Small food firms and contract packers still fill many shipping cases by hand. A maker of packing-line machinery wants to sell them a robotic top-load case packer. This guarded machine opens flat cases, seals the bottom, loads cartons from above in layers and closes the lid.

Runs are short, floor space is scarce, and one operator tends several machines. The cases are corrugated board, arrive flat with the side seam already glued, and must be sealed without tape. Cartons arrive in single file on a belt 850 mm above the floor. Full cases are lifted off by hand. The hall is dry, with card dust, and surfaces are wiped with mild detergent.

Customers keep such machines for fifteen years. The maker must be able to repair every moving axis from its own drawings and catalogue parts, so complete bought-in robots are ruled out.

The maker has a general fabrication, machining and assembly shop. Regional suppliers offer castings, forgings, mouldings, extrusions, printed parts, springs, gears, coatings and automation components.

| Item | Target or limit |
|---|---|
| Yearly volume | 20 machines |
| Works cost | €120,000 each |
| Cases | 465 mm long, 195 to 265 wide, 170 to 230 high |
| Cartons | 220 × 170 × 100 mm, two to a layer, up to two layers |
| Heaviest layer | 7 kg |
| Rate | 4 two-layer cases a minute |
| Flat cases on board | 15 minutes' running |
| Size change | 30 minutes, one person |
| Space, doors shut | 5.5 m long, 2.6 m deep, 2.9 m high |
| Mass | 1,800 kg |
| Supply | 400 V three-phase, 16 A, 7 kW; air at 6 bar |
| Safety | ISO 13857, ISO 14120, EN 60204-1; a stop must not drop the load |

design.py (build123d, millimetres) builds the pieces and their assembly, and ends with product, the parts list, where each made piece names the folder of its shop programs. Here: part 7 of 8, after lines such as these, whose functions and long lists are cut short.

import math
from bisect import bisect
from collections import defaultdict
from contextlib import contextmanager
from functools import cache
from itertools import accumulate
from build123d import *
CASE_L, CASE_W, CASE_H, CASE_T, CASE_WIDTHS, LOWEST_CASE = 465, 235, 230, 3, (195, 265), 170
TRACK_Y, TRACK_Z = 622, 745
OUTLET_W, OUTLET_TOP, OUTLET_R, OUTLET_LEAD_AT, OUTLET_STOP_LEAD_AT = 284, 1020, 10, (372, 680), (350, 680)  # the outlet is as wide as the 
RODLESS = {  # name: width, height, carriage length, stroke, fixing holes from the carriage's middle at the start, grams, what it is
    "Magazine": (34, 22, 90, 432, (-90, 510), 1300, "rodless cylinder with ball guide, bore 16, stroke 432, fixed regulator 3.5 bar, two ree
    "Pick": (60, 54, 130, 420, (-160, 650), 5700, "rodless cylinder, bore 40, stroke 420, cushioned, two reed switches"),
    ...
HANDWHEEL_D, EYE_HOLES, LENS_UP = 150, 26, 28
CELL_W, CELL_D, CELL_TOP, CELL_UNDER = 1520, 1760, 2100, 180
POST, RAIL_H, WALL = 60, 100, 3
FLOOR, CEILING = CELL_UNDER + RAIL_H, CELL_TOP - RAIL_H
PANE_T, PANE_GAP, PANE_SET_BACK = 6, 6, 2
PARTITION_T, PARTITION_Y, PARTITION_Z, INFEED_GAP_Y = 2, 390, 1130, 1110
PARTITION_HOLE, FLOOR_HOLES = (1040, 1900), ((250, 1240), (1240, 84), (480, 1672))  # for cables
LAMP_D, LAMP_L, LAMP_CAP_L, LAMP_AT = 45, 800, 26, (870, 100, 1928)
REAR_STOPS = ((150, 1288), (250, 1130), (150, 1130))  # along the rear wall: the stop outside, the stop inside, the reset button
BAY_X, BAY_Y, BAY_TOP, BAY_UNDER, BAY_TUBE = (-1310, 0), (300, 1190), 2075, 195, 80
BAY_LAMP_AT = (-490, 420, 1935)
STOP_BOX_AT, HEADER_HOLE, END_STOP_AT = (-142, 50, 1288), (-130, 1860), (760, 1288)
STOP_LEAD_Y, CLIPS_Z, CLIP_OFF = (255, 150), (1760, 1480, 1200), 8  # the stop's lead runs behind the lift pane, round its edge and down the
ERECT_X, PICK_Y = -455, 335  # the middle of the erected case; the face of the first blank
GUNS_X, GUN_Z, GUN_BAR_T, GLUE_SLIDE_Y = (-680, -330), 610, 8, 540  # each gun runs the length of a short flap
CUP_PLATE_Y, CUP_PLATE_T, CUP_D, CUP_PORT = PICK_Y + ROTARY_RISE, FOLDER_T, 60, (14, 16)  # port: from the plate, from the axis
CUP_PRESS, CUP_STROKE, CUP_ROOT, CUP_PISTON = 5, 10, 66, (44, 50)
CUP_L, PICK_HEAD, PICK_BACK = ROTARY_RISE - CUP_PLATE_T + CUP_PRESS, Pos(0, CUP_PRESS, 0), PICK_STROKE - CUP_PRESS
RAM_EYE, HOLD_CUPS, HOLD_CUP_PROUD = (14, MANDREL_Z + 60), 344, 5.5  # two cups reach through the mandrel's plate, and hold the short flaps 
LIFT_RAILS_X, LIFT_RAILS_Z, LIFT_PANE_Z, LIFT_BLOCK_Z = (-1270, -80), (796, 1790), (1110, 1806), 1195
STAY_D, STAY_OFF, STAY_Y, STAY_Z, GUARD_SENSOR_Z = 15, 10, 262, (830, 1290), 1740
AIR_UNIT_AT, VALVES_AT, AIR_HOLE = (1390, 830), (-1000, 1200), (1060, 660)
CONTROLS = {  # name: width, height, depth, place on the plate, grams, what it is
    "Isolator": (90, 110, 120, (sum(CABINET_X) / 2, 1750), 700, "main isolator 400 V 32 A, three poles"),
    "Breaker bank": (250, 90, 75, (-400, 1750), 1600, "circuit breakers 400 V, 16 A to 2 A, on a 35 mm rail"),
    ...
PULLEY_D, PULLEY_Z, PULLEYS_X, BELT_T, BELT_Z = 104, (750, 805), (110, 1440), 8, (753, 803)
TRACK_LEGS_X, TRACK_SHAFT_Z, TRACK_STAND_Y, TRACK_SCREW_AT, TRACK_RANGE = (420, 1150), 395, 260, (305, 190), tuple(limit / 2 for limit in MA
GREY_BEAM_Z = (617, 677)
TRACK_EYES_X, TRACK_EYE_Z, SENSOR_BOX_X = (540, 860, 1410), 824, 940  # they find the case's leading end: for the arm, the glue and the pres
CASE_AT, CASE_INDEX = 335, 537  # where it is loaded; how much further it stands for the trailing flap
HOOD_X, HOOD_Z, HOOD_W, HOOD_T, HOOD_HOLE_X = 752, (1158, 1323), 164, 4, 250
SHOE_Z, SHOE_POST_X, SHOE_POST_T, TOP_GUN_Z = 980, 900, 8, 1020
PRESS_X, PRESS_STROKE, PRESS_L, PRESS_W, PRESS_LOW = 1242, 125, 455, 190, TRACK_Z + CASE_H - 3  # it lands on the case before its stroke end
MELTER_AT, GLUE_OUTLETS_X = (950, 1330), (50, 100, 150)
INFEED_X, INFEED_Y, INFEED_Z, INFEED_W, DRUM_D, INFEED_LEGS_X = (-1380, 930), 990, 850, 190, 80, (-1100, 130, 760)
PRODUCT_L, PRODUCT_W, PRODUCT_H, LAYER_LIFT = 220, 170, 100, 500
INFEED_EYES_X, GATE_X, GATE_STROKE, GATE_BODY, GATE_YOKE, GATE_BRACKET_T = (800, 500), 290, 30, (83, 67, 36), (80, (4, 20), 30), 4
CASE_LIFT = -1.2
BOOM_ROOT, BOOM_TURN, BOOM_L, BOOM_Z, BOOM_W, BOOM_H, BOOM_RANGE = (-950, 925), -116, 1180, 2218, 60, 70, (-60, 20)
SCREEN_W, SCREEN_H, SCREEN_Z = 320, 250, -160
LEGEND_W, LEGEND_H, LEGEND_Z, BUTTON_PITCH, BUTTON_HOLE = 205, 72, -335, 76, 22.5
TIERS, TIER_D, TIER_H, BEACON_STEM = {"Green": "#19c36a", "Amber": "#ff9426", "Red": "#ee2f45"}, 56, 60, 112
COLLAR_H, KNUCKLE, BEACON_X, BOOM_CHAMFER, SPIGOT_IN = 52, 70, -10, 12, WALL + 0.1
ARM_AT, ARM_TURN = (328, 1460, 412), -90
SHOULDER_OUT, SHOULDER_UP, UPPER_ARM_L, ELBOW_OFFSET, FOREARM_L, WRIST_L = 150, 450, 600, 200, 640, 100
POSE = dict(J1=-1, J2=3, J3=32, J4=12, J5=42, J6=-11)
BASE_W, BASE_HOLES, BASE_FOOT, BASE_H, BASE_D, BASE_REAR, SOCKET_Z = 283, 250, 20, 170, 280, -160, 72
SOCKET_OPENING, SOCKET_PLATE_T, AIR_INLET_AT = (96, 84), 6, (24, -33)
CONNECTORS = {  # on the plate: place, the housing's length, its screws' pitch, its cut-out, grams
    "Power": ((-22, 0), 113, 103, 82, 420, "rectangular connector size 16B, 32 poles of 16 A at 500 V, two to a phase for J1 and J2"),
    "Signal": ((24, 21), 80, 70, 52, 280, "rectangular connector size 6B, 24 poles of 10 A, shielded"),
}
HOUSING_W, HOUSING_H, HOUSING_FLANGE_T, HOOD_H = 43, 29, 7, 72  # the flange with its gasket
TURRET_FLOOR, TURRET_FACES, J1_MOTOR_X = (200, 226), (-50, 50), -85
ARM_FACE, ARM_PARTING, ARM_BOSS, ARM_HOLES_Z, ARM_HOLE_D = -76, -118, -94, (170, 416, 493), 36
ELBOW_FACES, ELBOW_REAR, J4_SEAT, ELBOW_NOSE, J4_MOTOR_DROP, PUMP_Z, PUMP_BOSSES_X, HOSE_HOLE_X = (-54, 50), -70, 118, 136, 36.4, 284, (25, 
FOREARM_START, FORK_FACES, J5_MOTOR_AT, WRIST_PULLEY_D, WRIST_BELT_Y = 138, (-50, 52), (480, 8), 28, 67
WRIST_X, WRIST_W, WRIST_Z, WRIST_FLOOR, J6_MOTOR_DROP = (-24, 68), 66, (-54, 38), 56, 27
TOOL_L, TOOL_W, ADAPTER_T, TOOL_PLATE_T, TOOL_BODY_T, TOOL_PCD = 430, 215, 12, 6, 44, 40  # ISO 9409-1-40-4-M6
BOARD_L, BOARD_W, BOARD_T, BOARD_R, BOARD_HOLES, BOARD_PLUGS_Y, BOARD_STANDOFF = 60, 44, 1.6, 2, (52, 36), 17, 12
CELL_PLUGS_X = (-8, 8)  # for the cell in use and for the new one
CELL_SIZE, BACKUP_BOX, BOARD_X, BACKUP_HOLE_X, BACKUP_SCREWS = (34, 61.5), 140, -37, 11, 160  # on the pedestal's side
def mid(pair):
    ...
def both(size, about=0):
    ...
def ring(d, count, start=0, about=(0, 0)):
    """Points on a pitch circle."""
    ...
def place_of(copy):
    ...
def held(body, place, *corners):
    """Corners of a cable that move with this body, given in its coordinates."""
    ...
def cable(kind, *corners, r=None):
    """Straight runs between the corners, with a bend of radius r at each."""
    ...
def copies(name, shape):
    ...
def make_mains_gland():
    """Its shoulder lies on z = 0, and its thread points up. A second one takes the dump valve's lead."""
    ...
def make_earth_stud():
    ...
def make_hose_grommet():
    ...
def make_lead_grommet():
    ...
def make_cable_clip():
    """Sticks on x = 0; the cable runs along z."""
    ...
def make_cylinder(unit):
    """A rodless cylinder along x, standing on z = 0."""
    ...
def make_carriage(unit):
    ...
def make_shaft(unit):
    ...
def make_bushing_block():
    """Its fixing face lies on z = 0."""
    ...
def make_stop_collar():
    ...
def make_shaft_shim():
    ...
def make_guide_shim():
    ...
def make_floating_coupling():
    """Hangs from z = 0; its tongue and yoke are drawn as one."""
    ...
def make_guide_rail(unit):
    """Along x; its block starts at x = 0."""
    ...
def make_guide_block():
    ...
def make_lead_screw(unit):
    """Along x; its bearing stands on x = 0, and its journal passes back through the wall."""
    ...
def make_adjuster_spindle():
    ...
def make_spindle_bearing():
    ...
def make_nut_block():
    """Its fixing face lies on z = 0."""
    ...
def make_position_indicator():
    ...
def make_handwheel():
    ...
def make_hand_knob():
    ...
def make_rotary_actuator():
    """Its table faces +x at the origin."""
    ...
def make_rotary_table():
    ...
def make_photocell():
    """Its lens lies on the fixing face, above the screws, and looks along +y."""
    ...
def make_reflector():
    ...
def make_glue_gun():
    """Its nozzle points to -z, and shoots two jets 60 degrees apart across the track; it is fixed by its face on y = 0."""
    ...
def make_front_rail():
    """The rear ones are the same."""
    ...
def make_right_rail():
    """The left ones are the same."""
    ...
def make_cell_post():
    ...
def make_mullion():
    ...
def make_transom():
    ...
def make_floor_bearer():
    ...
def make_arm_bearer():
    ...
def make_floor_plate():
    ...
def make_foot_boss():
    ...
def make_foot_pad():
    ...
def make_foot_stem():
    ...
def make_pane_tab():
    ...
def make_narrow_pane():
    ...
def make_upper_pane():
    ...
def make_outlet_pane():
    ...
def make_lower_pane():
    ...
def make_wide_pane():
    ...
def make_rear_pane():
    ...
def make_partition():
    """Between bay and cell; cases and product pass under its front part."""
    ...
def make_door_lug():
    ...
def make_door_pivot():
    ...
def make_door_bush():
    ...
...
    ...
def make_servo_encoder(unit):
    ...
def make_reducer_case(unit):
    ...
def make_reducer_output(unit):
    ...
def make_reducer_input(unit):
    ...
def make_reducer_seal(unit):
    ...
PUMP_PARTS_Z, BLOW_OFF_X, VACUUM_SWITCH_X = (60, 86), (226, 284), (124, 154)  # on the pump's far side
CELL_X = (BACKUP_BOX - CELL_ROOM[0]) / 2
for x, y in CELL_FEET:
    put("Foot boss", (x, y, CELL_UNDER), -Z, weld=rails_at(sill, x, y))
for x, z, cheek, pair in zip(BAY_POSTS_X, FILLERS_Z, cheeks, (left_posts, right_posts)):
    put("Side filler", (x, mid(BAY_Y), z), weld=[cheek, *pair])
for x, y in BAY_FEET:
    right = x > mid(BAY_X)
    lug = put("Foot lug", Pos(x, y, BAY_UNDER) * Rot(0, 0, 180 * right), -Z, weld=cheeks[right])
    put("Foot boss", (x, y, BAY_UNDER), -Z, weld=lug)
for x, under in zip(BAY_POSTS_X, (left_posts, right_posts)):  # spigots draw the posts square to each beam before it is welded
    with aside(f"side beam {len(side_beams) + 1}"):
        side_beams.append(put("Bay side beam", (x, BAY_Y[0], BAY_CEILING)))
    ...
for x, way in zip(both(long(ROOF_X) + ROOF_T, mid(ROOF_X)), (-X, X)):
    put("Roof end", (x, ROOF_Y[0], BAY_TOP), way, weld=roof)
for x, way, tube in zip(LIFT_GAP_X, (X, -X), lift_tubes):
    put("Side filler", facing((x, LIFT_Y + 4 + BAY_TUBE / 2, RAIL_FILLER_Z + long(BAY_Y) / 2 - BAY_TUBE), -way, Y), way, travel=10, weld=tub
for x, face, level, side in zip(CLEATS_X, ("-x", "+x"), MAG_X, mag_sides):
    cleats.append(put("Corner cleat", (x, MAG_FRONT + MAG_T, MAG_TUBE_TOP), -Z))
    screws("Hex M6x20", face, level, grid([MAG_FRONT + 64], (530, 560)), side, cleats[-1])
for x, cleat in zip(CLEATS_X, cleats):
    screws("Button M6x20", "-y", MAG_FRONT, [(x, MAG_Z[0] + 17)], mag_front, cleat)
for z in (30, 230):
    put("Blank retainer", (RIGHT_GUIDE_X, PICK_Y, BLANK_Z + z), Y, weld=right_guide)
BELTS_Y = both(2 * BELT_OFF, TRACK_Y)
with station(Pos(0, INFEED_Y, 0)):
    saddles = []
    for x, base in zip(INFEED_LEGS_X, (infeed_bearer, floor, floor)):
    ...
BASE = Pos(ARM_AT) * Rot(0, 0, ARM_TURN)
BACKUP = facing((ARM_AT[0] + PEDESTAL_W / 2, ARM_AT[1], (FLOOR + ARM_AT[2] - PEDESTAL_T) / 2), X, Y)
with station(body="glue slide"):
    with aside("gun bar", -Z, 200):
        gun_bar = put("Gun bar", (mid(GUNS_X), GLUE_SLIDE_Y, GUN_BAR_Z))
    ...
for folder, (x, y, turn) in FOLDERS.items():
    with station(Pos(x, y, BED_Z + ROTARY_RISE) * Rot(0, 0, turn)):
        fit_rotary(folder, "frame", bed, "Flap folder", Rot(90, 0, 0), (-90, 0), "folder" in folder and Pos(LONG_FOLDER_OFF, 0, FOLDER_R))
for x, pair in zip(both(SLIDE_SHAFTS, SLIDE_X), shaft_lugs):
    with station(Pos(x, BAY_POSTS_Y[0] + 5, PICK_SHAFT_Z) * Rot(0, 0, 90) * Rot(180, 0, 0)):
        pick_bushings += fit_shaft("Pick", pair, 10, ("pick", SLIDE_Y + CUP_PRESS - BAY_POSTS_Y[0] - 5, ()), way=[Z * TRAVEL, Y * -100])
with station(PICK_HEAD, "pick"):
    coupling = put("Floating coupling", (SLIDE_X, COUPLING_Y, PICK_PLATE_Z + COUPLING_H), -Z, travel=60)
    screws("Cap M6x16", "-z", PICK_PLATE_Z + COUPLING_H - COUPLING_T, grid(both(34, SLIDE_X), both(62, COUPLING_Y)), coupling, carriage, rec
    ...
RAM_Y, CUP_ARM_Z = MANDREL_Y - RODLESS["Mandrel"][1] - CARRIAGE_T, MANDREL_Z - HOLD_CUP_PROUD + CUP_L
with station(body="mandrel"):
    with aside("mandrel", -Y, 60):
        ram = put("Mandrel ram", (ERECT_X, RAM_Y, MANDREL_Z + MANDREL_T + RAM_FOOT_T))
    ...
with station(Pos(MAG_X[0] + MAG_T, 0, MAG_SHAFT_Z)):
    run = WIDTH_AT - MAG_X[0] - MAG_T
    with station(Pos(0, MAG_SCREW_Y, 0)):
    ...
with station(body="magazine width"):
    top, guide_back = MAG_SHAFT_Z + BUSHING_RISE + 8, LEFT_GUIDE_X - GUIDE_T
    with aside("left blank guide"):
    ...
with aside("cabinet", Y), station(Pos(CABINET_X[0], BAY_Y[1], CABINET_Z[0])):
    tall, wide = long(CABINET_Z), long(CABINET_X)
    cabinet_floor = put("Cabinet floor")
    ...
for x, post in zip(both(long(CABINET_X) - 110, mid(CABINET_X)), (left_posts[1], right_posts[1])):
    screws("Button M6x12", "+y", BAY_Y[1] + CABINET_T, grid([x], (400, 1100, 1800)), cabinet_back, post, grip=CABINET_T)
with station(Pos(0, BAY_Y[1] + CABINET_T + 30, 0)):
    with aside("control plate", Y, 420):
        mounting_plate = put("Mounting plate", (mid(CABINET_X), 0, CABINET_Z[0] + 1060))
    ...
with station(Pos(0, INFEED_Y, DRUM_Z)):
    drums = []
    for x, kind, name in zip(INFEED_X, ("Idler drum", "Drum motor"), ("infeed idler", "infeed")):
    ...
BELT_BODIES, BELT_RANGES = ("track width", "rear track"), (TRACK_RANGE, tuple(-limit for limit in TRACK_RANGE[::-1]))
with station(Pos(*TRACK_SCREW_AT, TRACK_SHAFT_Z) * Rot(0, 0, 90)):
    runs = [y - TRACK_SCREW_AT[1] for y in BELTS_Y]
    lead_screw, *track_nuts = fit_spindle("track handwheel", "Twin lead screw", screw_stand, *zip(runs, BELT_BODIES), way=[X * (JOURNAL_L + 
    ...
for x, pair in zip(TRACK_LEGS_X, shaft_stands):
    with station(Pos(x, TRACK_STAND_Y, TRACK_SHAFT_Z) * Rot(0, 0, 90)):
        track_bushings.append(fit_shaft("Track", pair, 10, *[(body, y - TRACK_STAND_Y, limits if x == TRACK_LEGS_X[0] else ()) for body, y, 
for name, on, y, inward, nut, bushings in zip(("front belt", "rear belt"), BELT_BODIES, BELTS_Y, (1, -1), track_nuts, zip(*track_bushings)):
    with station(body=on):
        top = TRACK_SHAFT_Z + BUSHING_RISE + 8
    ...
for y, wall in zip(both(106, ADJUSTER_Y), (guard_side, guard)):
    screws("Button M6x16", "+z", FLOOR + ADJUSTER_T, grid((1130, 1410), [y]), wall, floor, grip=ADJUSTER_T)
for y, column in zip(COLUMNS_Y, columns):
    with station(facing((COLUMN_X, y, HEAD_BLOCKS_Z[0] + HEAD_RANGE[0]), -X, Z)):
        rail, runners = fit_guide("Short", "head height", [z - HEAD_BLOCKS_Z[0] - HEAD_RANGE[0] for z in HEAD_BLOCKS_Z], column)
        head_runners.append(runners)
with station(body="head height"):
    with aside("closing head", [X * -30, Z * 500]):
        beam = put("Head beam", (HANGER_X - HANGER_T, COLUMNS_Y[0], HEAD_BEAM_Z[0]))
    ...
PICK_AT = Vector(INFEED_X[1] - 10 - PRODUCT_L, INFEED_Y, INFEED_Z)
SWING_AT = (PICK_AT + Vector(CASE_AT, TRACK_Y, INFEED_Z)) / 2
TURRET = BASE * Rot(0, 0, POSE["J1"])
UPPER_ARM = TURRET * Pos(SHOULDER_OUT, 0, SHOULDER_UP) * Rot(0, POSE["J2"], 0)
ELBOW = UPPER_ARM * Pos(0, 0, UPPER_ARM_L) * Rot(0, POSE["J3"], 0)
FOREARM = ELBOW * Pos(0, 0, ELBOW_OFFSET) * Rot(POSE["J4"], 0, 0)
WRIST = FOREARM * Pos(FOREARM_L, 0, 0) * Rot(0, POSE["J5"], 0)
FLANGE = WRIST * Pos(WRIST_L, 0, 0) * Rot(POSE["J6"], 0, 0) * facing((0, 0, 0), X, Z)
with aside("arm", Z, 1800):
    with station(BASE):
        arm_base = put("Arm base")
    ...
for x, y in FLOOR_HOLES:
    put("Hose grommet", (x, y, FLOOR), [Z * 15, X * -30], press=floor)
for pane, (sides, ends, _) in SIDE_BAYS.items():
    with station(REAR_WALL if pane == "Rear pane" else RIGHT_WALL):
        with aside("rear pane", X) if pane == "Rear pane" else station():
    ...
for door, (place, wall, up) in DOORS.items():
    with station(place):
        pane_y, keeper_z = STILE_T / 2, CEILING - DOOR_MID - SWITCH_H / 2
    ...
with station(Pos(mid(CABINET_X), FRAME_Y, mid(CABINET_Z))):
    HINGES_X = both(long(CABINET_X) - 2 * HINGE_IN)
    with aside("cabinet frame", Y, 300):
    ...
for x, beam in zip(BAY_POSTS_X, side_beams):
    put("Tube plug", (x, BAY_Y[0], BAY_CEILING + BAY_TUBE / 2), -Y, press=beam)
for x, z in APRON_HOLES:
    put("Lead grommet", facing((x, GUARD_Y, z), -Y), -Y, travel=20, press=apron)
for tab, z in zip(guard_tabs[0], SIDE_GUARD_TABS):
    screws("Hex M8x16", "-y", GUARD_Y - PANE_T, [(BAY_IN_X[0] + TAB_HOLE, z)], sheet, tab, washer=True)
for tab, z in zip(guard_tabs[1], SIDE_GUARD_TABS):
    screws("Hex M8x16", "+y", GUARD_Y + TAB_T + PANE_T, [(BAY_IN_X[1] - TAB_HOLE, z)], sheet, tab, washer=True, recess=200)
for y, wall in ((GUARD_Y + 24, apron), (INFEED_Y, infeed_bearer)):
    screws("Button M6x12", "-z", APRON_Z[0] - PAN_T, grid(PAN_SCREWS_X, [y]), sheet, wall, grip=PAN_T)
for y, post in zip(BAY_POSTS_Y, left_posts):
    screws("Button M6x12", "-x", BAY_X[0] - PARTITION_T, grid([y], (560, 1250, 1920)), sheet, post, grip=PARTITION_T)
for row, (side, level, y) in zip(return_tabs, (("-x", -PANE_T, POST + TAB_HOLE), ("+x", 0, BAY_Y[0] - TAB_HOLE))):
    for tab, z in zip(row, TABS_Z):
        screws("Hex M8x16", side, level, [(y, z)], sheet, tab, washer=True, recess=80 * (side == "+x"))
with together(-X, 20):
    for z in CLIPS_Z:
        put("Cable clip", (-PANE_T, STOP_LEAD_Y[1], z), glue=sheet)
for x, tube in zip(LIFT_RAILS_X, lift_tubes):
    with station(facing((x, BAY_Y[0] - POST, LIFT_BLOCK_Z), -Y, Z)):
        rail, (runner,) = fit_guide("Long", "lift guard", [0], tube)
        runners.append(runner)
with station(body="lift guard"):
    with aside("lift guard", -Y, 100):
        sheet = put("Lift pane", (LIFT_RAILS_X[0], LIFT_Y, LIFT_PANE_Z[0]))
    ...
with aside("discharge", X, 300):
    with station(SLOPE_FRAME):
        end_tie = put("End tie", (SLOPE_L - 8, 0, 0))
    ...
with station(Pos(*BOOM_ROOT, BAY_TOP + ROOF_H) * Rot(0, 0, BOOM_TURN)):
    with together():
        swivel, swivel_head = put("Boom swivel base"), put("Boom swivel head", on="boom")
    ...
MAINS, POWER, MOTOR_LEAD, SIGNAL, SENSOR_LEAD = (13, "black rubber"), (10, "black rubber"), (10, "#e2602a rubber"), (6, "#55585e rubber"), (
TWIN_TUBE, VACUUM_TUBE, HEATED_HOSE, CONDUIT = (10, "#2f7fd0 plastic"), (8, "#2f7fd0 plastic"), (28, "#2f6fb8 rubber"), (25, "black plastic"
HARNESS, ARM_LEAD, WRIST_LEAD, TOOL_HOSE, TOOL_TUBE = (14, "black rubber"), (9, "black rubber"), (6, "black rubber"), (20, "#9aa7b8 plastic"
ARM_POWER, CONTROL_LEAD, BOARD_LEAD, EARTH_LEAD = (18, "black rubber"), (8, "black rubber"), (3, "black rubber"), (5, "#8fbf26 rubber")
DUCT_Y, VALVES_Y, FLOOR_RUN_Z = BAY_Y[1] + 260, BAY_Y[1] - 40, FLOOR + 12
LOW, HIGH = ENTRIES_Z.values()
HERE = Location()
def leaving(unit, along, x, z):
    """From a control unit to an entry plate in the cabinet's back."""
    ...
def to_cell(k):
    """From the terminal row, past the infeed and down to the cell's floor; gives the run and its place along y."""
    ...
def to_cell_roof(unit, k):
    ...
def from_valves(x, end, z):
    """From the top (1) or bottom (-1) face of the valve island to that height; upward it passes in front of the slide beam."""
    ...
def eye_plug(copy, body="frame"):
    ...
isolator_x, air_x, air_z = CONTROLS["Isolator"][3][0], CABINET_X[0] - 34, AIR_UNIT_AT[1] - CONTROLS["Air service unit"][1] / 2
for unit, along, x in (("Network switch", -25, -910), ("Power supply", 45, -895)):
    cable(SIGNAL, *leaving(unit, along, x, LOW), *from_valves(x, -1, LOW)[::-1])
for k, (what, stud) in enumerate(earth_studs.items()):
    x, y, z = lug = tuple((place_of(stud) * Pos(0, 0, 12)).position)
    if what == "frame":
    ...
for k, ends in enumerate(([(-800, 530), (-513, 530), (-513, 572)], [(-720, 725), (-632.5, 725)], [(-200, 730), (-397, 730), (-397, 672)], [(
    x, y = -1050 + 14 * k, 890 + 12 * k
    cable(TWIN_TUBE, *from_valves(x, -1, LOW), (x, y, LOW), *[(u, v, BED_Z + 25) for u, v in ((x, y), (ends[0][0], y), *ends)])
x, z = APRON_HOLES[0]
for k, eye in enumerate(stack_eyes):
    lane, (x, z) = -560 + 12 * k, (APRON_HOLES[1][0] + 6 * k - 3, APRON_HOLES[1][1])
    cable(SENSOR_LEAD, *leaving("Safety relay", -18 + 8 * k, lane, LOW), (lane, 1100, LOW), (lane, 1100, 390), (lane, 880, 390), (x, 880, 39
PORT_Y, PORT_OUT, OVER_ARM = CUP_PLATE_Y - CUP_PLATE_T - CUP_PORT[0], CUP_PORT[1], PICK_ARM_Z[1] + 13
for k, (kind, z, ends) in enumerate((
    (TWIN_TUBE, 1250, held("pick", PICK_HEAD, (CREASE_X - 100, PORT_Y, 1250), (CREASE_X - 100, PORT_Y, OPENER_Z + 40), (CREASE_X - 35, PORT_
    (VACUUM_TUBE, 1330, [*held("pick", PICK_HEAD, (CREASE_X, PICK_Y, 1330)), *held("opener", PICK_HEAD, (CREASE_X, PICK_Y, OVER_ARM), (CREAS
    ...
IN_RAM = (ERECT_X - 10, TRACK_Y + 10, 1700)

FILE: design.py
for x in both(HOLD_CUPS, ERECT_X):
    z = CUP_ARM_Z - CUP_PORT[0]
    cable(VACUUM_TUBE, *held("mandrel", HERE, IN_RAM, (*IN_RAM[:2], 1480), (IN_RAM[0], TRACK_Y - 60, 1420), (x, TRACK_Y - 60, z), (x, TRACK_Y - PORT_OUT, z)))
cable(SENSOR_LEAD, *leaving("Power supply", 40, -900, HIGH), (-900, 520, HIGH), (-970, BAY_LAMP_AT[1], BAY_LAMP_AT[2] + 20), (-930, *BAY_LAMP_AT[1:]), (BAY_LAMP_AT[0] - LAMP_L / 2, *BAY_LAMP_AT[1:]))
(x, z), wall_x, box_y = HEADER_HOLE, -PANE_T - CLIP_OFF, STOP_BOX_AT[1] - 35
cable(POWER, *leaving("Safety relay", 30, -400, HIGH), (-400, 900, HIGH), (x, 900, z), (x, STOP_LEAD_Y[0], z), *[(wall_x, y, z) for y in STOP_LEAD_Y], (wall_x, STOP_LEAD_Y[1], 1130),
      (STOP_BOX_AT[0], box_y, 1130), (STOP_BOX_AT[0], box_y, STOP_BOX_AT[2] - 48), r=32)
cable(SIGNAL, *leaving("Safety relay", -16, -980, HIGH), (-980, 760, HIGH), *[(-1190, y, GUARD_SENSOR_Z) for y in (500, 234)], (LIFT_RAILS_X[0] + 18, 234, GUARD_SENSOR_Z))
cable(CONTROL_LEAD, *leaving("Safety relay", -24, -1068, HIGH), (-1068, 1080, HIGH), (-1200, 1040, HIGH), (-1260, END_STOP_AT[0], HIGH - 100), (-1260, *END_STOP_AT), (BAY_X[0] - PARTITION_T, *END_STOP_AT))

# ---- Boom and operator panel
BOOM = Pos(*BOOM_ROOT, BOOM_Z) * Rot(0, 0, BOOM_TURN)
PANEL = place_of(enclosure)
cable(CONTROL_LEAD, *leaving("Network switch", 0, BOOM_ROOT[0], HIGH), (*BOOM_ROOT, HIGH), *held("boom", BOOM, (0, 0, 0), (BOOM_L, 0, 0)), *held("panel", PANEL, (0, 0, -30), (0, 40, -70), (0, 40, SCREEN_Z), (0, 5, SCREEN_Z)), r=25)
for k, (x, y) in enumerate(ring(5, 3)):
    top, lane = BOOM_H / 2 + BEACON_STEM + (k + 0.5) * TIER_H, 40 + 10 * k
    cable((3.5, "black rubber"), *held("boom", BOOM, *[(BEACON_X + BOOM_L + x, y, z) for z in (top, -60)]), *held("panel", PANEL, (9, 4 * k - 4, -20), (lane, 40, -60), (lane, 40, SCREEN_Z), (lane, 5, SCREEN_Z)))
for x in (-BUTTON_PITCH, 0, BUTTON_PITCH):
    cable((4, "black rubber"), *held("panel", PANEL, (x, 5, SCREEN_Z - 70), (x, 35, SCREEN_Z - 70), (x, 35, LEGEND_Z), (x, -12.5, LEGEND_Z)))

# ---- Cell: lamp, guard switches, and the buttons at the rear door
run, x = to_cell_roof("Power supply", 0)
cable(SENSOR_LEAD, *run, (x, LAMP_AT[1], HIGH + 70), (LAMP_AT[0] - LAMP_L / 2 - 110, LAMP_AT[1], LAMP_AT[2] + 40), (LAMP_AT[0] - LAMP_L / 2 - 40, *LAMP_AT[1:]), (LAMP_AT[0] - LAMP_L / 2, *LAMP_AT[1:]))
for k, (wall_y, back, places) in enumerate(((0, 46, (685, 815)), (CELL_D, -46, (1405,)))):
    lane = wall_y + 1.7 * back
    run, x = to_cell_roof("Safety relay", k + 1)
    low_run, y = to_cell(k + 6)
    for z, lead in ((CEILING - 14, [*run, (x, lane, CEILING - 14)]), (FLOOR_RUN_Z, [*low_run, (70, lane - 0.2 * back, FLOOR_RUN_Z), (400, lane + 0.3 * back, FLOOR_RUN_Z)])):
        cable(SIGNAL, *lead, (places[0], lead[-1][1], z), (places[0], wall_y + back, z))
        if places[1:]:
            cable(SIGNAL, *[(x, wall_y + out, z) for x, outs in ((places[0] + 25, (back, lane)), (places[1], (lane, back))) for out in outs])
outer_stop, inner_stop, reset = (place_of(box) for box in rear_boxes)
run, x = to_cell_roof("Safety relay", 3)
cable(CONTROL_LEAD, *run, (x, CELL_D - 80, HIGH), *held("frame", inner_stop, (0, -35, HIGH - REAR_STOPS[1][1]), (0, -35, 48)))
cable(CONTROL_LEAD, *held("frame", inner_stop, (37, -35, 0)), *held("frame", outer_stop, (0, 35 + PARTITION_T, REAR_STOPS[1][1] - REAR_STOPS[0][1]), (0, 35 + PARTITION_T, 0), (0, 0, 0)), r=25)
cable(CONTROL_LEAD, *held("frame", outer_stop, (0, -35, -48)), *held("frame", reset, (0, -35, 48)))

# ---- Track, infeed and closing head
for k, (body, y, side) in enumerate(zip(BELT_BODIES, BELTS_Y, (1, -1))):
    run, lane = to_cell(k + 1)
    cable(MOTOR_LEAD, *run, (1375 - 14 * k, lane, FLOOR_RUN_Z), (1375 - 14 * k, y + side * 130, FLOOR_RUN_Z), *held(body, HERE, (1450, y + side * 150, 380), (PULLEYS_X[1], y + side * 130, 540), (PULLEYS_X[1], y + side * 42, 540)))
run, lane = to_cell(0)
cable(POWER, *run, (MELTER_AT[0] - 120, lane, FLOOR_RUN_Z), (MELTER_AT[0] - 120, MELTER_AT[1] - 130, FLOOR_RUN_Z + 30))
run, lane = to_cell(3)
cable(MOTOR_LEAD, *run, (INFEED_X[1], lane, FLOOR_RUN_Z), (INFEED_X[1], 1150, 420), (INFEED_X[1], 1150, DRUM_Z), (INFEED_X[1], INFEED_Y + INFEED_W / 2, DRUM_Z))
run, lane = to_cell(4)
cable(SENSOR_LEAD, *run, (880, lane, FLOOR_RUN_Z), (880, 1120, 400), (880, 1120, 840), *eye_plug(infeed_eyes[0]))
cable(SENSOR_LEAD, *eye_plug(infeed_eyes[0])[::-1], *[(x + 60, 1130, 830) for x in INFEED_EYES_X], *eye_plug(infeed_eyes[1]))  # from a Y-splitter on the first plug
x, y, z = GATE_X - 90, INFEED_Y - INFEED_W / 2 - 15, GATE_Z + GATE_BODY[2] / 2
cable(TWIN_TUBE, *from_valves(-870, -1, 715), (-800, 1060, 715), (x, 1060, 715), (x, y, 715), (x, y, z), (x, y - 64, z), (GATE_X - GATE_BODY[0] / 2, y - 64, z), r=32)
run, lane = to_cell(5)
cable(SENSOR_LEAD, *run, (1345, lane, FLOOR_RUN_Z), (1345, 700, FLOOR_RUN_Z), (1496, 640, 430), (1490, OUTLET_LEAD_AT[0], 430), (1460, OUTLET_LEAD_AT[0], 580),
      *[(x, *OUTLET_LEAD_AT) for x in (1460, 1550)], *held("frame", SLOPE_FRAME, (60, -172, 10)), *eye_plug(outlet_eye))
lane, low = OUTLET_STOP_LEAD_AT[0], FLOOR_RUN_Z + 12  # the lead of the discharge's stop button lies over the others
cable(CONTROL_LEAD, *leaving("Safety relay", 31, -364, LOW), (-364, 940, LOW), (70, 940, LOW), (70, 940, low), (1345, 940, low), (1345, lane, low), (1460, lane, 430),
      *[(x, *OUTLET_STOP_LEAD_AT) for x in (1460, 1550)], *held("frame", SLOPE_FRAME, (60, -156, 70), (960, -156, 70)), *held("frame", place_of(outlet_stop), (0, -35, -156), (0, -35, -48)))
under = CELL_UNDER + 16
cable(CONDUIT, (-420, UNITS_Y + CONTROLS["Terminal row"][2], 760), (-420, DUCT_Y, 760), (-420, DUCT_Y, LOW), (-420, 1060, LOW), (FLOOR_HOLES[0][0], 1060, LOW - 40), (*FLOOR_HOLES[0], 440), (*FLOOR_HOLES[0], under), (*FLOOR_HOLES[1], under), (*FLOOR_HOLES[1], 350), (1370, 100, 480), *held("track width", HERE, (1310, 330, 640), (TRACK_LEGS_X[1] + 100, BELTS_Y[0], 647), (TRACK_LEGS_X[1] + 20, BELTS_Y[0], 647)), r=76)
SENSOR_BOX = place_of("Sensor box-1")
cable(SIGNAL, *held("track width", HERE, *[(TRACK_LEGS_X[1], BELTS_Y[0] - out, mid(GREY_BEAM_Z)) for out in (POST / 2, 60)]), *held("track width", SENSOR_BOX, (90, -11, 0), (45, -11, 0)))
for k, (x, eye) in enumerate(zip(TRACK_EYES_X, track_eyes)):
    side_y, socket = BELTS_Y[0] - 75, 24 * (k - 1)
    cable(SENSOR_LEAD, *held("track width", SENSOR_BOX, (socket, -11, 24), (socket, -11, 60 + 7 * k)), *held("track width", HERE, (x - 70, side_y, 700), (x - 70, side_y, TRACK_EYE_Z + LENS_UP)), *eye_plug(eye, "track width"))
cable(CONDUIT, (VALVES_AT[0] + CONTROLS["Valve island"][0] / 2, VALVES_Y, VALVES_AT[1]), (-700, VALVES_Y, VALVES_AT[1]), (-700, VALVES_Y, LOW + 70), (-400, 1090, LOW + 70), (1300, 1090, LOW + 70), (1330, 1230, 900), (1330, 1250, 1440), *held("head height", HERE, (1347, 1000, 1450), (1347, 900, 1290), (1400, TRACK_Y, 1290), (PRESS_X + 60, TRACK_Y, 1290)), r=90)
GLUE_OUT_X, GLUE_OUT_Y, GLUE_OUT_Z = [MELTER_AT[0] + x for x in GLUE_OUTLETS_X], MELTER_AT[1] - 160, FLOOR + 80
cable(HEATED_HOSE, (GLUE_OUT_X[2], GLUE_OUT_Y, GLUE_OUT_Z), (GLUE_OUT_X[2], 1000, GLUE_OUT_Z), (1260, 930, 520), (1260, 960, 1470), *held("head height", HERE, (1330, 740, 1350), (1340, 400, 1370), (1140, 440, 1410), (HOOD_X + HOOD_HOLE_X, TRACK_Y, 1420), (HOOD_X + HOOD_HOLE_X, TRACK_Y, 1250), (SHOE_POST_X + 28, TRACK_Y, 1170), (SHOE_POST_X + 24, TRACK_Y, TOP_GUN_Z + 100)), r=90)
for out, lane, x in zip(GLUE_OUT_X, (1072, 1040), GUNS_X):
    middle, y = x + RODLESS["Glue"][3] / 2, GUN_POST_Y + 26
    cable(HEATED_HOSE, (out, GLUE_OUT_Y, GLUE_OUT_Z), (out, lane, GLUE_OUT_Z), (400, lane, 520), (middle, lane, 520), (middle, 900, 330), *held("glue slide", HERE, (x, y, 330), (x, y, GUN_Z - 100)), r=90)

# ---- Arm: from its controller to the plugs on its base; the air comes from the branch ahead of the dump valve
for k, (kind, (unit, (_, _, _, cut_out, *_))) in enumerate(zip((ARM_POWER, HARNESS), CONNECTORS.items())):
    lane, x, y, hood = (-450, -392)[k], 30 + 20 * k, 870 + 22 * k, place_of(f"{unit} plug-1")
    entry, behind = (hood * Pos(0, cut_out / 2 + 18, 20 - HOOD_H)).position, BASE.inverse() * hood * Pos(0, 0, SOCKET_PLATE_T + 10)
    cable(kind, *leaving("Arm controller", 150 + 22 * k, lane, LOW), (lane, y, LOW), (x, y, LOW), (x, y, FLOOR + 40), (x, entry.Y, FLOOR + 40), (150, entry.Y, FLOOR + 40), (180, entry.Y, entry.Z), tuple(entry), r=3.2 * kind[0])
    cable(HARNESS, *held("frame", BASE, tuple(behind.position), (0, 14 - 28 * k, behind.position.Z)), *held("turret", TURRET, (0, 14 - 28 * k, 250)))
AIR_INLET = place_of("Air inlet-1")
cable(TWIN_TUBE, (air_x, AIR_UNIT_AT[0] + 40, air_z), (air_x, AIR_UNIT_AT[0] + 40, 150), (0, AIR_UNIT_AT[0] + 40, 150), (*FLOOR_HOLES[2], 150), (*FLOOR_HOLES[2], AIR_INLET.position.Z), *held("frame", AIR_INLET, (0, 0, -56), (0, 0, -1)), r=32)
cable(TWIN_TUBE, *held("frame", AIR_INLET, (0, 0, 3), (0, 0, 50)), *held("frame", BASE, (16, 0, SOCKET_Z + AIR_INLET_AT[0])), *held("turret", TURRET, (16, 0, 225), (0, -14, 250)), r=32)
on_board, over_board = BOARD_STANDOFF + BOARD_T, BOARD_STANDOFF + 16
cable(BOARD_LEAD, *held("frame", BACKUP, (CELL_X - 15, 25, over_board), (BOARD_X + CELL_PLUGS_X[1], BOARD_PLUGS_Y, over_board), (BOARD_X + CELL_PLUGS_X[1], BOARD_PLUGS_Y, on_board)))
cable((4, "black rubber"), *held("frame", BACKUP, *[(BOARD_X, -BOARD_PLUGS_Y, z) for z in (on_board, over_board)], *[(BACKUP_HOLE_X, 0, z) for z in (over_board, -80)]), *held("frame", BASE, (-16, 0, 0)), *held("turret", TURRET, (-16, 0, 225), (0, -14, 250)))
# The harness rises through the waist, and enters and leaves the upper arm on the axes of J2 and J3, where it only twists. It crosses back
# to the elbow on the side where the turret bars the forearm's way. Hose and wrist leads pass through the hollow roll axis.
cable(ARM_LEAD, *held("turret", TURRET, (0, 14, 250), (18, 14, 305), (18, 0, 345), (J1_MOTOR_X + 54, 0, 345)))
cable(ARM_LEAD, *held("turret", TURRET, (0, 14, 250), (20, 70, 340), (40, 164, 380), (40, 164, SHOULDER_UP), (SHOULDER_OUT - 54, 164, SHOULDER_UP)))
OUTSIDE, FORK_AT = -228, (-130, 0, 20)
cable(HARNESS, *held("turret", TURRET, (0, -14, 250), (0, -14, 300), (45, OUTSIDE, 300), (SHOULDER_OUT, OUTSIDE, SHOULDER_UP)), *held("upper arm", UPPER_ARM, (0, ARM_PARTING, 0), (0, ARM_PARTING, UPPER_ARM_L)),
      *held("elbow", ELBOW, (0, OUTSIDE + 16, 0), (80, OUTSIDE + 16, 92), (80, -62, 92), (-120, -62, 92), FORK_AT), r=44)
cable(ARM_LEAD, *held("elbow", ELBOW, FORK_AT, (-118, 50, 60), (-90, 150, 40), (-90, 166, 0), (-39, 166, 0)))
cable(ARM_LEAD, *held("elbow", ELBOW, FORK_AT, (-125, 0, 60), (-148, 0, 90), (-148, 0, ELBOW_OFFSET - J4_MOTOR_DROP - 29)))
cable(WRIST_LEAD, *held("elbow", ELBOW, FORK_AT, (-115, 50, 90), (-110, 50, 310), (HOSE_HOLE_X - 11, 0, 320), (HOSE_HOLE_X - 11, 0, ELBOW_OFFSET - 11)), *held("forearm", FOREARM, (200, 0, -11), (400, 0, -10), (J5_MOTOR_AT[0] - 19, -6, -J5_MOTOR_AT[1])))
cable(WRIST_LEAD, *held("forearm", FOREARM, (J5_MOTOR_AT[0], -6, -J5_MOTOR_AT[1] - 19), (J5_MOTOR_AT[0], -6, -60), (560, 0, -50), (560, 0, 0)), *held("wrist", WRIST, (-60, 0, -J6_MOTOR_DROP), (-31, 0, -J6_MOTOR_DROP)))
cable(TOOL_HOSE, *held("elbow", ELBOW, (72, 0, PUMP_Z + 101), (HOSE_HOLE_X + 4, 0, PUMP_Z + 115), (HOSE_HOLE_X + 4, 0, ELBOW_OFFSET + 3.5)), *held("forearm", FOREARM, (200, 0, 3.5), (340, 0, 18), (420, 10, 46), (560, 8, 46)), *held("wrist", WRIST, (-45, 0, 14), (WRIST_FLOOR - 8, 0, 6)), r=70)
cable((28, "black plastic"), *held("forearm", FOREARM, (495, 9, 46), (535, 8, 46)))
cable(TOOL_TUBE, *held("wrist", WRIST, (WRIST_FLOOR - 8, 0, 0)), *held("tool", FLANGE, (0, 0, ADAPTER_T - 20)))
cable((6, "#b9bcc2 plastic"), *held("elbow", ELBOW, FORK_AT, (-125, -55, 100), (-70, -70, 330), (130, -90, 430), (310, -90, 410), (370, -75, 380), (370, -40, 350), (334, -40, 350)), r=60)
for k, part_x in enumerate((VACUUM_SWITCH_X, BLOW_OFF_X)):
    x, y, z = mid(part_x), -84 - 6 * k, PUMP_Z + 3 + mid(PUMP_PARTS_Z)
    cable((4, "black rubber"), *held("elbow", ELBOW, FORK_AT, (-125, y + 20, 100), (-70, y, 320), (60, y, z), (x, y, z), (x, -60, z)))


# ======================================================================================================================
# One cycle: the arm loads the last layer while the erector forms the next case. The belts then run the leading flap under the shoe
# and stop, and the tool pushes the trailing flap forward and down, until its tip lies under the shoe's nose.
# ======================================================================================================================
def reach(at, z, yaw=0):
    """The arm's angles, from the pose as drawn, that hold the tool level with its cups at that height."""
    out = Vector(at.X - ARM_AT[0], at.Y - ARM_AT[1])
    r, h = out.length - SHOULDER_OUT, z + TOOL_REACH + WRIST_L - ARM_AT[2] - SHOULDER_UP
    far, lower = math.hypot(r, h), math.hypot(FOREARM_L, ELBOW_OFFSET)
    lean = math.atan2(r, h) - math.acos((UPPER_ARM_L ** 2 + far ** 2 - lower ** 2) / (2 * UPPER_ARM_L * far))
    dip = math.degrees(math.atan2(UPPER_ARM_L * math.cos(lean) - h, r - UPPER_ARM_L * math.sin(lean)) + math.atan2(ELBOW_OFFSET, FOREARM_L))
    waist = math.degrees(math.atan2(out.Y, out.X)) - ARM_TURN
    angles = dict(J1=waist, J2=math.degrees(lean), J3=dip - math.degrees(lean), J4=0, J5=90 - dip, J6=waist - yaw)
    return {axis: round(angle - POSE[axis], 2) for axis, angle in angles.items()}


def carry(lift, turn):
    at = SWING_AT + (PICK_AT - SWING_AT).rotate(Axis.Z, turn)
    return {**reach(at, GRIP_Z + lift, turn), "layer.slide": lift, "layer.turn": turn}


def index(travel):
    turn = round(360 * travel / (math.pi * (PULLEY_D + 2 * BELT_T)))
    return {"case": travel, "case feed": travel, "front belt": -turn, "rear belt": turn}


def tuck(ahead, over, flap):
    """The tool's front edge stands so far ahead of the trailing flap's crease, and its cups so far over it."""
    at = Vector(CASE_AT + CASE_INDEX - (CASE_L + TOOL_L) / 2 + ahead, TRACK_Y)
    return {**reach(at, TRACK_Z + CASE_H + over, -180), "trailing flap": flap}


GRIP_Z, OVER_CASE = INFEED_Z + PRODUCT_H, Vector(CASE_AT, TRACK_Y)
TUCKERS, LONG_FOLDERS = ("left tucker", "right tucker"), ("front folder", "rear folder")
LIFTS = (0, 70, 140, 210, 280, 390, LAYER_LIFT)
MANDREL_DOWN, GLUE_RUN = RODLESS["Mandrel"][3], RODLESS["Glue"][3]
BOTTOM = [  # the mandrel's cups keep the short flaps up while the tuckers are out and the guns run; it then gives way to the long flaps
    dict.fromkeys(TUCKERS, -90), dict.fromkeys(TUCKERS, 0), {"glue slide": GLUE_RUN}, {"glue slide": 0, "mandrel": MANDREL_DOWN - 2}, dict.fromkeys(LONG_FOLDERS, -45), dict.fromkeys(LONG_FOLDERS, -90),
]
CYCLE = [
    (0.3, {**reach(OVER_CASE, GRIP_Z + 220), "pick": -CUP_PRESS, **dict.fromkeys(pick_cups, CUP_PRESS), "infeed": 90, "gate": GATE_STROKE}),
    (0.4, {**reach(Vector(CASE_AT + 100, INFEED_Y - 90), GRIP_Z + 220), "pick": PICK_BACK / 2, **dict.fromkeys(pick_cups, 0), "infeed": 180}),
    (0.4, {**reach(PICK_AT, GRIP_Z + 100), "pick": PICK_BACK, "infeed": 270}),
    (0.3, {**carry(0, 0), "opener": -90}),
    (0.2, carry(0, 0)),  # until the vacuum switch makes
    *[(0.2, {**carry(lift, 0), "mandrel": MANDREL_DOWN * k / 3}) for k, lift in enumerate(LIFTS[2::2], 1)],
    *[(0.2, {**carry(LAYER_LIFT, -30 * k), **move}) for k, move in enumerate(BOTTOM, 1)],
    *[(0.12, {**carry(lift, -180), "top press": round(PRESS_STROKE * (1 - lift / LAYER_LIFT))}) for lift in LIFTS[-2::-1]],
    (0.25, {**carry(0, -180), "gate": 0}),  # the supply valve shuts and the blow-off valve opens, until the vacuum switch breaks
    *[(0.12, {**reach(OVER_CASE, GRIP_Z + lift, -180), "mandrel": MANDREL_DOWN * (4 - k) / 4, "top press": PRESS_STROKE * (4 - k) / 4}) for k, lift in enumerate(LIFTS[1:5], 1)],
    (0.3, {"opener": 0, "magazine feed": 100, "packed case.turn": CASE_LIFT}),
    (0.35, {**index(150), "packed case.slide": 60}),
    (0.25, {**index(250), "leading flap": 90, "packed case.slide": 100}),
    (0.7, {**index(CASE_INDEX), **tuck(-10, 240, 0), "packed case.slide": 200}),
    (0.15, tuck(-10, 150, 0)),
    (0.15, {**tuck(-10, 65, 0), "case feed": CASE_INDEX - 60}),
    (0.2, {**tuck(35, 65, 33), "case feed": CASE_INDEX - 140}),
    (0.2, {**tuck(85, 65, 56), "case feed": CASE_INDEX - 220}),
    (0.3, {**tuck(85, 12, 86), "case feed": CASE_INDEX - 340}),
]

if __name__ == "__main__":
    assembly = Compound(children=[
        *copies("Mains gland", make_mains_gland()),  # Mains gland

        *copies("Earth stud", make_earth_stud()),  # Earth stud
        *copies("Hose grommet", make_hose_grommet()),  # Hose grommet
        *copies("Lead grommet", make_lead_grommet()),  # Lead grommet
        *copies("Cable clip", make_cable_clip()),  # Cable clip
        *copies("Magazine cylinder", make_cylinder("Magazine")),  # Magazine cylinder
        *copies("Magazine carriage", make_carriage("Magazine")),  # Magazine carriage
        *copies("Pick cylinder", make_cylinder("Pick")),  # Pick cylinder
        *copies("Pick carriage", make_carriage("Pick")),  # Pick carriage
        *copies("Feed cylinder", make_cylinder("Feed")),  # Feed cylinder
        *copies("Feed carriage", make_carriage("Feed")),  # Feed carriage
        *copies("Glue cylinder", make_cylinder("Glue")),  # Glue cylinder
        *copies("Glue carriage", make_carriage("Glue")),  # Glue carriage
        *copies("Mandrel cylinder", make_cylinder("Mandrel")),  # Mandrel cylinder
        *copies("Mandrel carriage", make_carriage("Mandrel")),  # Mandrel carriage
        *copies("Pick shaft", make_shaft("Pick")),  # Pick shaft
        *copies("Magazine shaft", make_shaft("Magazine")),  # Magazine shaft
        *copies("Track shaft", make_shaft("Track")),  # Track shaft
        *copies("Long guide rail", make_guide_rail("Long")),  # Long guide rail
        *copies("Short guide rail", make_guide_rail("Short")),  # Short guide rail
        *copies("Short lead screw", make_lead_screw("Short")),  # Short lead screw
        *copies("Long lead screw", make_lead_screw("Long")),  # Long lead screw
        *copies("Twin lead screw", make_lead_screw("Twin")),  # Twin lead screw
        *copies("Bushing block", make_bushing_block()),  # Bushing block
        *copies("Stop collar", make_stop_collar()),  # Stop collar
        *copies("Shaft shim", make_shaft_shim()),  # Shaft shim
        *copies("Guide shim", make_guide_shim()),  # Guide shim
        *copies("Floating coupling", make_floating_coupling()),  # Floating coupling
        *copies("Guide block", make_guide_block()),  # Guide block
        *copies("Adjuster spindle", make_adjuster_spindle()),  # Adjuster spindle
        *copies("Spindle bearing", make_spindle_bearing()),  # Spindle bearing
        *copies("Nut block", make_nut_block()),  # Nut block
        *copies("Position indicator", make_position_indicator()),  # Position indicator
        *copies("Handwheel", make_handwheel()),  # Handwheel
        *copies("Hand knob", make_hand_knob()),  # Hand knob
        *copies("Rotary actuator", make_rotary_actuator()),  # Rotary actuator
        *copies("Rotary table", make_rotary_table()),  # Rotary table
        *copies("Photocell", make_photocell()),  # Photocell
        *copies("Reflector", make_reflector()),  # Reflector
        *copies("Glue gun", make_glue_gun()),  # Glue gun
        *copies("Front rail", make_front_rail()),  # Front rail
        *copies("Right rail", make_right_rail()),  # Right rail
        *copies("Cell post", make_cell_post()),  # Cell post
        *copies("Mullion", make_mullion()),  # Mullion
        *copies("Transom", make_transom()),  # Transom
        *copies("Floor bearer", make_floor_bearer()),  # Floor bearer
        *copies("Arm bearer", make_arm_bearer()),  # Arm bearer
        *copies("Floor plate", make_floor_plate()),  # Floor plate
        *copies("Foot boss", make_foot_boss()),  # Foot boss
        *copies("Foot pad", make_foot_pad()),  # Foot pad
        *copies("Foot stem", make_foot_stem()),  # Foot stem
        *copies("Pane tab", make_pane_tab()),  # Pane tab
        *copies("Narrow pane", make_narrow_pane()),  # Narrow pane
        *copies("Upper pane", make_upper_pane()),  # Upper pane
        *copies("Outlet pane", make_outlet_pane()),  # Outlet pane
        *copies("Lower pane", make_lower_pane()),  # Lower pane
        *copies("Wide pane", make_wide_pane()),  # Wide pane
        *copies("Rear pane", make_rear_pane()),  # Rear pane
        *copies("Partition", make_partition()),  # Partition
        *copies("Door lug", make_door_lug()),  # Door lug
        *copies("Door pivot", make_door_pivot()),  # Door pivot
        *copies("Door bush", make_door_bush()),  # Door bush
        *copies("Door stile", make_door_stile()),  # Door stile
        *copies("Stile cap", make_stile_cap()),  # Stile cap
        *copies("Door pane", make_door_pane()),  # Door pane
        *copies("Handle tube", make_handle_tube()),  # Handle tube
        *copies("Handle end", make_handle_end()),  # Handle end
        *copies("Door keeper", make_door_keeper()),  # Door keeper
        *copies("Door switch", make_door_switch()),  # Door switch
        *copies("Tube lamp", make_tube_lamp()),  # Tube lamp
        *copies("Lamp hanger", make_lamp_hanger()),  # Lamp hanger
        *copies("Bay post", make_bay_post()),  # Bay post
        *copies("Bay side beam", make_bay_side_beam()),  # Bay side beam
        *copies("Beam spigot", make_beam_spigot()),  # Beam spigot
        *copies("Tube plug", make_tube_plug()),  # Tube plug
        *copies("Bay cross beam", make_bay_cross_beam()),  # Bay cross beam
        *copies("Bay cheek", make_bay_cheek()),  # Bay cheek
        *copies("Side filler", make_side_filler()),  # Side filler
        *copies("Bay pan", make_bay_pan()),  # Bay pan
        *copies("Foot lug", make_foot_lug()),  # Foot lug
        *copies("Bay bearer", make_bay_bearer()),  # Bay bearer
        *copies("Bay apron", make_bay_apron()),  # Bay apron
        *copies("Left guard", make_left_guard()),  # Left guard
        *copies("Right guard", make_right_guard()),  # Right guard
        *copies("Shutter", make_shutter()),  # Shutter
        *copies("Slide beam", make_slide_beam()),  # Slide beam
        *copies("Roof bridge", make_roof_bridge()),  # Roof bridge
        *copies("Boom seat", make_boom_seat()),  # Boom seat
        *copies("Roof end", make_roof_end()),  # Roof end
        *copies("Erector bed", make_erector_bed()),  # Erector bed
        *copies("Gun bar", make_gun_bar()),  # Gun bar
        *copies("Flap folder", make_flap_folder()),  # Flap folder
        *copies("Long paddle", make_long_paddle()),  # Long paddle
        *copies("Pusher foot", make_pusher_foot()),  # Pusher foot
        *copies("Pusher post", make_pusher_post()),  # Pusher post
        *copies("Case pusher", make_case_pusher()),  # Case pusher
        *copies("Shaft lug", make_shaft_lug()),  # Shaft lug
        *copies("Pick plate", make_pick_plate()),  # Pick plate
        *copies("Absorber plate", make_absorber_plate()),  # Absorber plate
        *copies("Shock absorber", make_shock_absorber()),  # Shock absorber
        *copies("Absorber rod", make_absorber_rod()),  # Absorber rod
        *copies("Pick mast", make_pick_mast()),  # Pick mast
        *copies("Pick arm", make_pick_arm()),  # Pick arm
        *copies("Cup plate", make_cup_plate()),  # Cup plate
        *copies("Opening arm", make_opening_arm()),  # Opening arm
        *copies("Cup stem", make_cup_stem()),  # Cup stem
        *copies("Blank cup", make_blank_cup()),  # Blank cup
        *copies("Mandrel column", make_mandrel_column()),  # Mandrel column
        *copies("Mandrel ram", make_mandrel_ram()),  # Mandrel ram
        *copies("Ram foot", make_ram_foot()),  # Ram foot
        *copies("Cup arm", make_cup_arm()),  # Cup arm
        *copies("Mandrel plate", make_mandrel_plate()),  # Mandrel plate
        *copies("Blank upright", make_blank_upright()),  # Blank upright
        *copies("Top stop", make_top_stop()),  # Top stop
        *copies("Lift rail tube", make_lift_rail_tube()),  # Lift rail tube
        *copies("Lift pane", make_lift_pane()),  # Lift pane
        *copies("Top guard", make_top_guard()),  # Top guard
        *copies("Stay tube", make_stay_tube()),  # Stay tube
        *copies("Stay rod", make_stay_rod()),  # Stay rod
        *copies("Guard sensor", make_guard_sensor()),  # Guard sensor
        *copies("Guard magnet", make_guard_magnet()),  # Guard magnet
        *copies("Bow handle", make_bow_handle()),  # Bow handle
        *copies("Header pane", make_header_pane()),  # Header pane
        *copies("End pane", make_end_pane()),  # End pane
        *copies("Return pane", make_return_pane()),  # Return pane
        *copies("Stop bracket", make_stop_bracket()),  # Stop bracket
        *copies("Stop box", make_stop_box()),  # Stop box
        *copies("Stop button", make_stop_button()),  # Stop button
        *copies("Reset box", make_reset_box()),  # Reset box
        *copies("Magazine side", make_magazine_side()),  # Magazine side
        *copies("Magazine front", make_magazine_front()),  # Magazine front
        *copies("Corner cleat", make_corner_cleat()),  # Corner cleat
        *copies("Magazine tube", make_magazine_tube()),  # Magazine tube
        *copies("Shaft bridge", make_shaft_bridge()),  # Shaft bridge
        *copies("Fixed blank rail", make_fixed_blank_rail()),  # Fixed blank rail
        *copies("Moving blank rail", make_moving_blank_rail()),  # Moving blank rail
        *copies("Rail skirt", make_rail_skirt()),  # Rail skirt
        *copies("Rail strip", make_rail_strip()),  # Rail strip
        *copies("Blank retainer", make_blank_retainer()),  # Blank retainer
        *copies("Width plate", make_width_plate()),  # Width plate
        *copies("Right blank guide", make_right_blank_guide()),  # Right blank guide
        *copies("Left blank guide", make_left_blank_guide()),  # Left blank guide
        *copies("Blank follower", make_blank_follower()),  # Blank follower
        *copies("Blank stack", make_blank_stack()),  # Blank stack
        *copies("Cabinet back", make_cabinet_back()),  # Cabinet back
        *copies("Cabinet side", make_cabinet_side()),  # Cabinet side
        *copies("Lower entry", make_entry("Lower")),  # Lower entry
        *copies("Upper entry", make_entry("Upper")),  # Upper entry
        *copies("Cabinet floor", make_cabinet_floor()),  # Cabinet floor
        *copies("Plate pillar", make_plate_pillar()),  # Plate pillar
        *copies("Mounting plate", make_mounting_plate()),  # Mounting plate
        *copies("Cabinet frame", make_cabinet_frame()),  # Cabinet frame
        *copies("Frame rib", make_frame_rib()),  # Frame rib
        *copies("Cabinet door", make_cabinet_door()),  # Cabinet door
        *copies("Door gasket", make_door_gasket()),  # Door gasket
        *copies("Hinge base", make_hinge_base()),  # Hinge base
        *copies("Hinge leaf", make_hinge_leaf()),  # Hinge leaf
        *copies("Latch housing", make_latch_housing()),  # Latch housing
        *copies("Latch insert", make_latch_insert()),  # Latch insert
        *copies("Latch cam", make_latch_cam()),  # Latch cam
        *copies("Filter fan", make_filter_fan()),  # Filter fan
        *copies("Outlet filter", make_outlet_filter()),  # Outlet filter
        *copies("Isolator handle", make_isolator_handle()),  # Isolator handle
        *copies("Cable clamp", make_cable_clamp()),  # Cable clamp
        *copies("Isolator", make_control_unit("Isolator")),  # Isolator
        *copies("Breaker bank", make_control_unit("Breaker bank")),  # Breaker bank
        *copies("Power supply", make_control_unit("Power supply")),  # Power supply
        *copies("Contactor pair", make_control_unit("Contactor pair")),  # Contactor pair
        *copies("Logic controller", make_control_unit("Logic controller")),  # Logic controller
        *copies("Safety relay", make_control_unit("Safety relay")),  # Safety relay
        *copies("Network switch", make_control_unit("Network switch")),  # Network switch
        *copies("Servo drive", make_control_unit("Servo drive")),  # Servo drive
        *copies("Inverter bank", make_control_unit("Inverter bank")),  # Inverter bank
        *copies("Valve island", make_control_unit("Valve island")),  # Valve island
        *copies("Arm controller", make_control_unit("Arm controller")),  # Arm controller
        *copies("Air service unit", make_control_unit("Air service unit")),  # Air service unit
        *copies("Terminal row", make_control_unit("Terminal row")),  # Terminal row
        *copies("Belt deck", make_belt_deck()),  # Belt deck
        *copies("Jack block", make_jack_block()),  # Jack block
        *copies("Jack lug", make_jack_lug()),  # Jack lug
        *copies("Belt spine", make_belt_spine()),  # Belt spine
        *copies("Wear strip", make_wear_strip()),  # Wear strip
        *copies("Eye bracket", make_eye_bracket()),  # Eye bracket
        *copies("Sensor box", make_sensor_box()),  # Sensor box
        *copies("Belt cover", make_belt_cover()),  # Belt cover
        *copies("Drive pulley", make_drive_pulley()),  # Drive pulley
        *copies("Idler pulley", make_idler_pulley()),  # Idler pulley
        *copies("Idler axle", make_idler_axle()),  # Idler axle
        *copies("Idler inner ring", make_idler_inner_ring()),  # Idler inner ring
        *copies("Idler outer ring", make_idler_outer_ring()),  # Idler outer ring
        *copies("Belt gearhead", make_belt_gearhead()),  # Belt gearhead
        *copies("Belt motor", make_belt_motor()),  # Belt motor
        *copies("Belt drive shaft", make_belt_drive_shaft()),  # Belt drive shaft
        *copies("Side belt", make_side_belt()),  # Side belt
        *copies("Sliding leg", make_sliding_leg()),  # Sliding leg
        *copies("Track beam", make_track_beam()),  # Track beam
        *copies("Leg plate", make_leg_plate()),  # Leg plate
        *copies("Shaft stand", make_shaft_stand()),  # Shaft stand
        *copies("Screw stand", make_screw_stand()),  # Screw stand
        *copies("Case skid", make_case_skid()),  # Case skid
        *copies("Skid ramp", make_skid_ramp()),  # Skid ramp
        *copies("Skid post", make_skid_post()),  # Skid post
        *copies("Open case", make_open_case()),  # Open case
        *copies("Short flap", make_short_flap()),  # Short flap
        *copies("Closed case", make_closed_case()),  # Closed case
        *copies("Head column", make_head_column()),  # Head column
        *copies("Head hanger", make_head_hanger()),  # Head hanger
        *copies("Head beam", make_head_beam()),  # Head beam
        *copies("Hood side", make_hood_side()),  # Hood side
        *copies("Head hood", make_head_hood()),  # Head hood
        *copies("Hood cover", make_hood_cover()),  # Hood cover
        *copies("Shoe post", make_shoe_post()),  # Shoe post
        *copies("Tucking shoe", make_tucking_shoe()),  # Tucking shoe
        *copies("Front plough", make_front_plough()),  # Front plough
        *copies("Rear plough", make_rear_plough()),  # Rear plough
        *copies("Plough foot", make_plough_foot()),  # Plough foot
        *copies("Press cylinder", make_press_cylinder()),  # Press cylinder
        *copies("Press yoke", make_press_yoke()),  # Press yoke
        *copies("Press plate", make_press_plate()),  # Press plate
        *copies("Adjuster side", make_adjuster_side()),  # Adjuster side
        *copies("Adjuster guard", make_adjuster_guard()),  # Adjuster guard
        *copies("Adjuster back", make_adjuster_back()),  # Adjuster back
        *copies("Adjuster box", make_adjuster_box()),  # Adjuster box
        *copies("Adjuster pulley", make_adjuster_pulley()),  # Adjuster pulley
        *copies("Adjuster belt", make_adjuster_belt()),  # Adjuster belt
        *copies("Glue melter", make_glue_melter()),  # Glue melter
        *copies("Infeed side", make_infeed_side()),  # Infeed side
        *copies("Infeed bed", make_infeed_bed()),  # Infeed bed
        *copies("Infeed saddle", make_infeed_saddle()),  # Infeed saddle
        *copies("Infeed leg", make_infeed_leg()),  # Infeed leg
        *copies("Infeed stop", make_infeed_stop()),  # Infeed stop
        *copies("Gate bracket", make_gate_bracket()),  # Gate bracket
        *copies("Gate cylinder", make_gate_cylinder()),  # Gate cylinder
        *copies("Gate yoke", make_gate_yoke()),  # Gate yoke
        *copies("Inlet tunnel", make_inlet_tunnel()),  # Inlet tunnel
        *copies("Nip guard", make_nip_guard()),  # Nip guard
        *copies("Stub keeper", make_stub_keeper()),  # Stub keeper
        *copies("Drum motor shaft", make_drum_motor_shaft()),  # Drum motor shaft
        *copies("Drum motor shell", make_drum_motor_shell()),  # Drum motor shell
        *copies("Idler drum shaft", make_idler_drum_shaft()),  # Idler drum shaft
        *copies("Idler drum shell", make_idler_drum_shell()),  # Idler drum shell
        *copies("Infeed belt", make_infeed_belt()),  # Infeed belt
        *copies("Product layer", make_product_layer()),  # Product layer
        *copies("Roller rail", make_roller_rail()),  # Roller rail
        *copies("Roller axle", make_roller_axle()),  # Roller axle
        *copies("Roller shell", make_roller_shell()),  # Roller shell
        *copies("End tie", make_end_tie()),  # End tie
        *copies("Discharge tie", make_discharge_tie()),  # Discharge tie
        *copies("Stand gusset", make_stand_gusset()),  # Stand gusset
        *copies("Tall leg", make_tall_leg()),  # Tall leg
        *copies("Short leg", make_short_leg()),  # Short leg
        *copies("Stand rung", make_stand_rung()),  # Stand rung
        *copies("Leg cap", make_leg_cap()),  # Leg cap
        *copies("Stand foot", make_stand_foot()),  # Stand foot
        *copies("Tunnel spacer", make_tunnel_spacer()),  # Tunnel spacer
        *copies("Tunnel", make_tunnel()),  # Tunnel
        *copies("Boom swivel base", make_boom_swivel_base()),  # Boom swivel base
        *copies("Boom swivel head", make_boom_swivel_head()),  # Boom swivel head
        *copies("Boom tube", make_boom_tube()),  # Boom tube
        *copies("Boom elbow", make_boom_elbow()),  # Boom elbow
        *copies("Drop tube", make_drop_tube()),  # Drop tube
        *copies("Panel coupling flange", make_panel_coupling_flange()),  # Panel coupling flange
        *copies("Panel coupling collar", make_panel_coupling_collar()),  # Panel coupling collar
        *copies("Panel enclosure", make_panel_enclosure()),  # Panel enclosure
        *copies("Panel back", make_panel_back()),  # Panel back
        *copies("Screen bezel", make_screen_bezel()),  # Screen bezel
        *copies("Screen glass", make_screen_glass()),  # Screen glass
        *copies("Legend plate", make_legend_plate()),  # Legend plate
        *copies("Start button", make_button("Start")),  # Start button
        *copies("Halt button", make_button("Halt")),  # Halt button
        *copies("Reset button", make_button("Reset")),  # Reset button
        *copies("Button nut", make_button_nut()),  # Button nut
        *copies("Green tier", make_tier("Green")),  # Green tier
        *copies("Amber tier", make_tier("Amber")),  # Amber tier
        *copies("Red tier", make_tier("Red")),  # Red tier
        *copies("Beacon stem", make_beacon_stem()),  # Beacon stem
        *copies("Large servo stator", make_servo_stator("Large")),  # Large servo stator
        *copies("Large servo rotor", make_servo_rotor("Large")),  # Large servo rotor
        *copies("Large servo bearing", make_servo_bearing("Large")),  # Large servo bearing
        *copies("Large servo brake", make_servo_brake("Large")),  # Large servo brake
        *copies("Large servo encoder", make_servo_encoder("Large")),  # Large servo encoder
        *copies("Medium servo stator", make_servo_stator("Medium")),  # Medium servo stator
        *copies("Medium servo rotor", make_servo_rotor("Medium")),  # Medium servo rotor
        *copies("Medium servo bearing", make_servo_bearing("Medium")),  # Medium servo bearing
        *copies("Medium servo brake", make_servo_brake("Medium")),  # Medium servo brake
        *copies("Medium servo encoder", make_servo_encoder("Medium")),  # Medium servo encoder
        *copies("Small servo stator", make_servo_stator("Small")),  # Small servo stator
        *copies("Small servo rotor", make_servo_rotor("Small")),  # Small servo rotor
        *copies("Small servo bearing", make_servo_bearing("Small")),  # Small servo bearing
        *copies("Small servo brake", make_servo_brake("Small")),  # Small servo brake
        *copies("Small servo encoder", make_servo_encoder("Small")),  # Small servo encoder
        *copies("Mini servo stator", make_servo_stator("Mini")),  # Mini servo stator
        *copies("Mini servo rotor", make_servo_rotor("Mini")),  # Mini servo rotor
        *copies("Mini servo bearing", make_servo_bearing("Mini")),  # Mini servo bearing
        *copies("Mini servo brake", make_servo_brake("Mini")),  # Mini servo brake
        *copies("Mini servo encoder", make_servo_encoder("Mini")),  # Mini servo encoder
        *copies("Waist reducer case", make_reducer_case("Waist")),  # Waist reducer case
        *copies("Waist reducer output", make_reducer_output("Waist")),  # Waist reducer output
        *copies("Waist reducer input", make_reducer_input("Waist")),  # Waist reducer input
        *copies("Waist reducer seal", make_reducer_seal("Waist")),  # Waist reducer seal
        *copies("Shoulder reducer case", make_reducer_case("Shoulder")),  # Shoulder reducer case
        *copies("Shoulder reducer output", make_reducer_output("Shoulder")),  # Shoulder reducer output
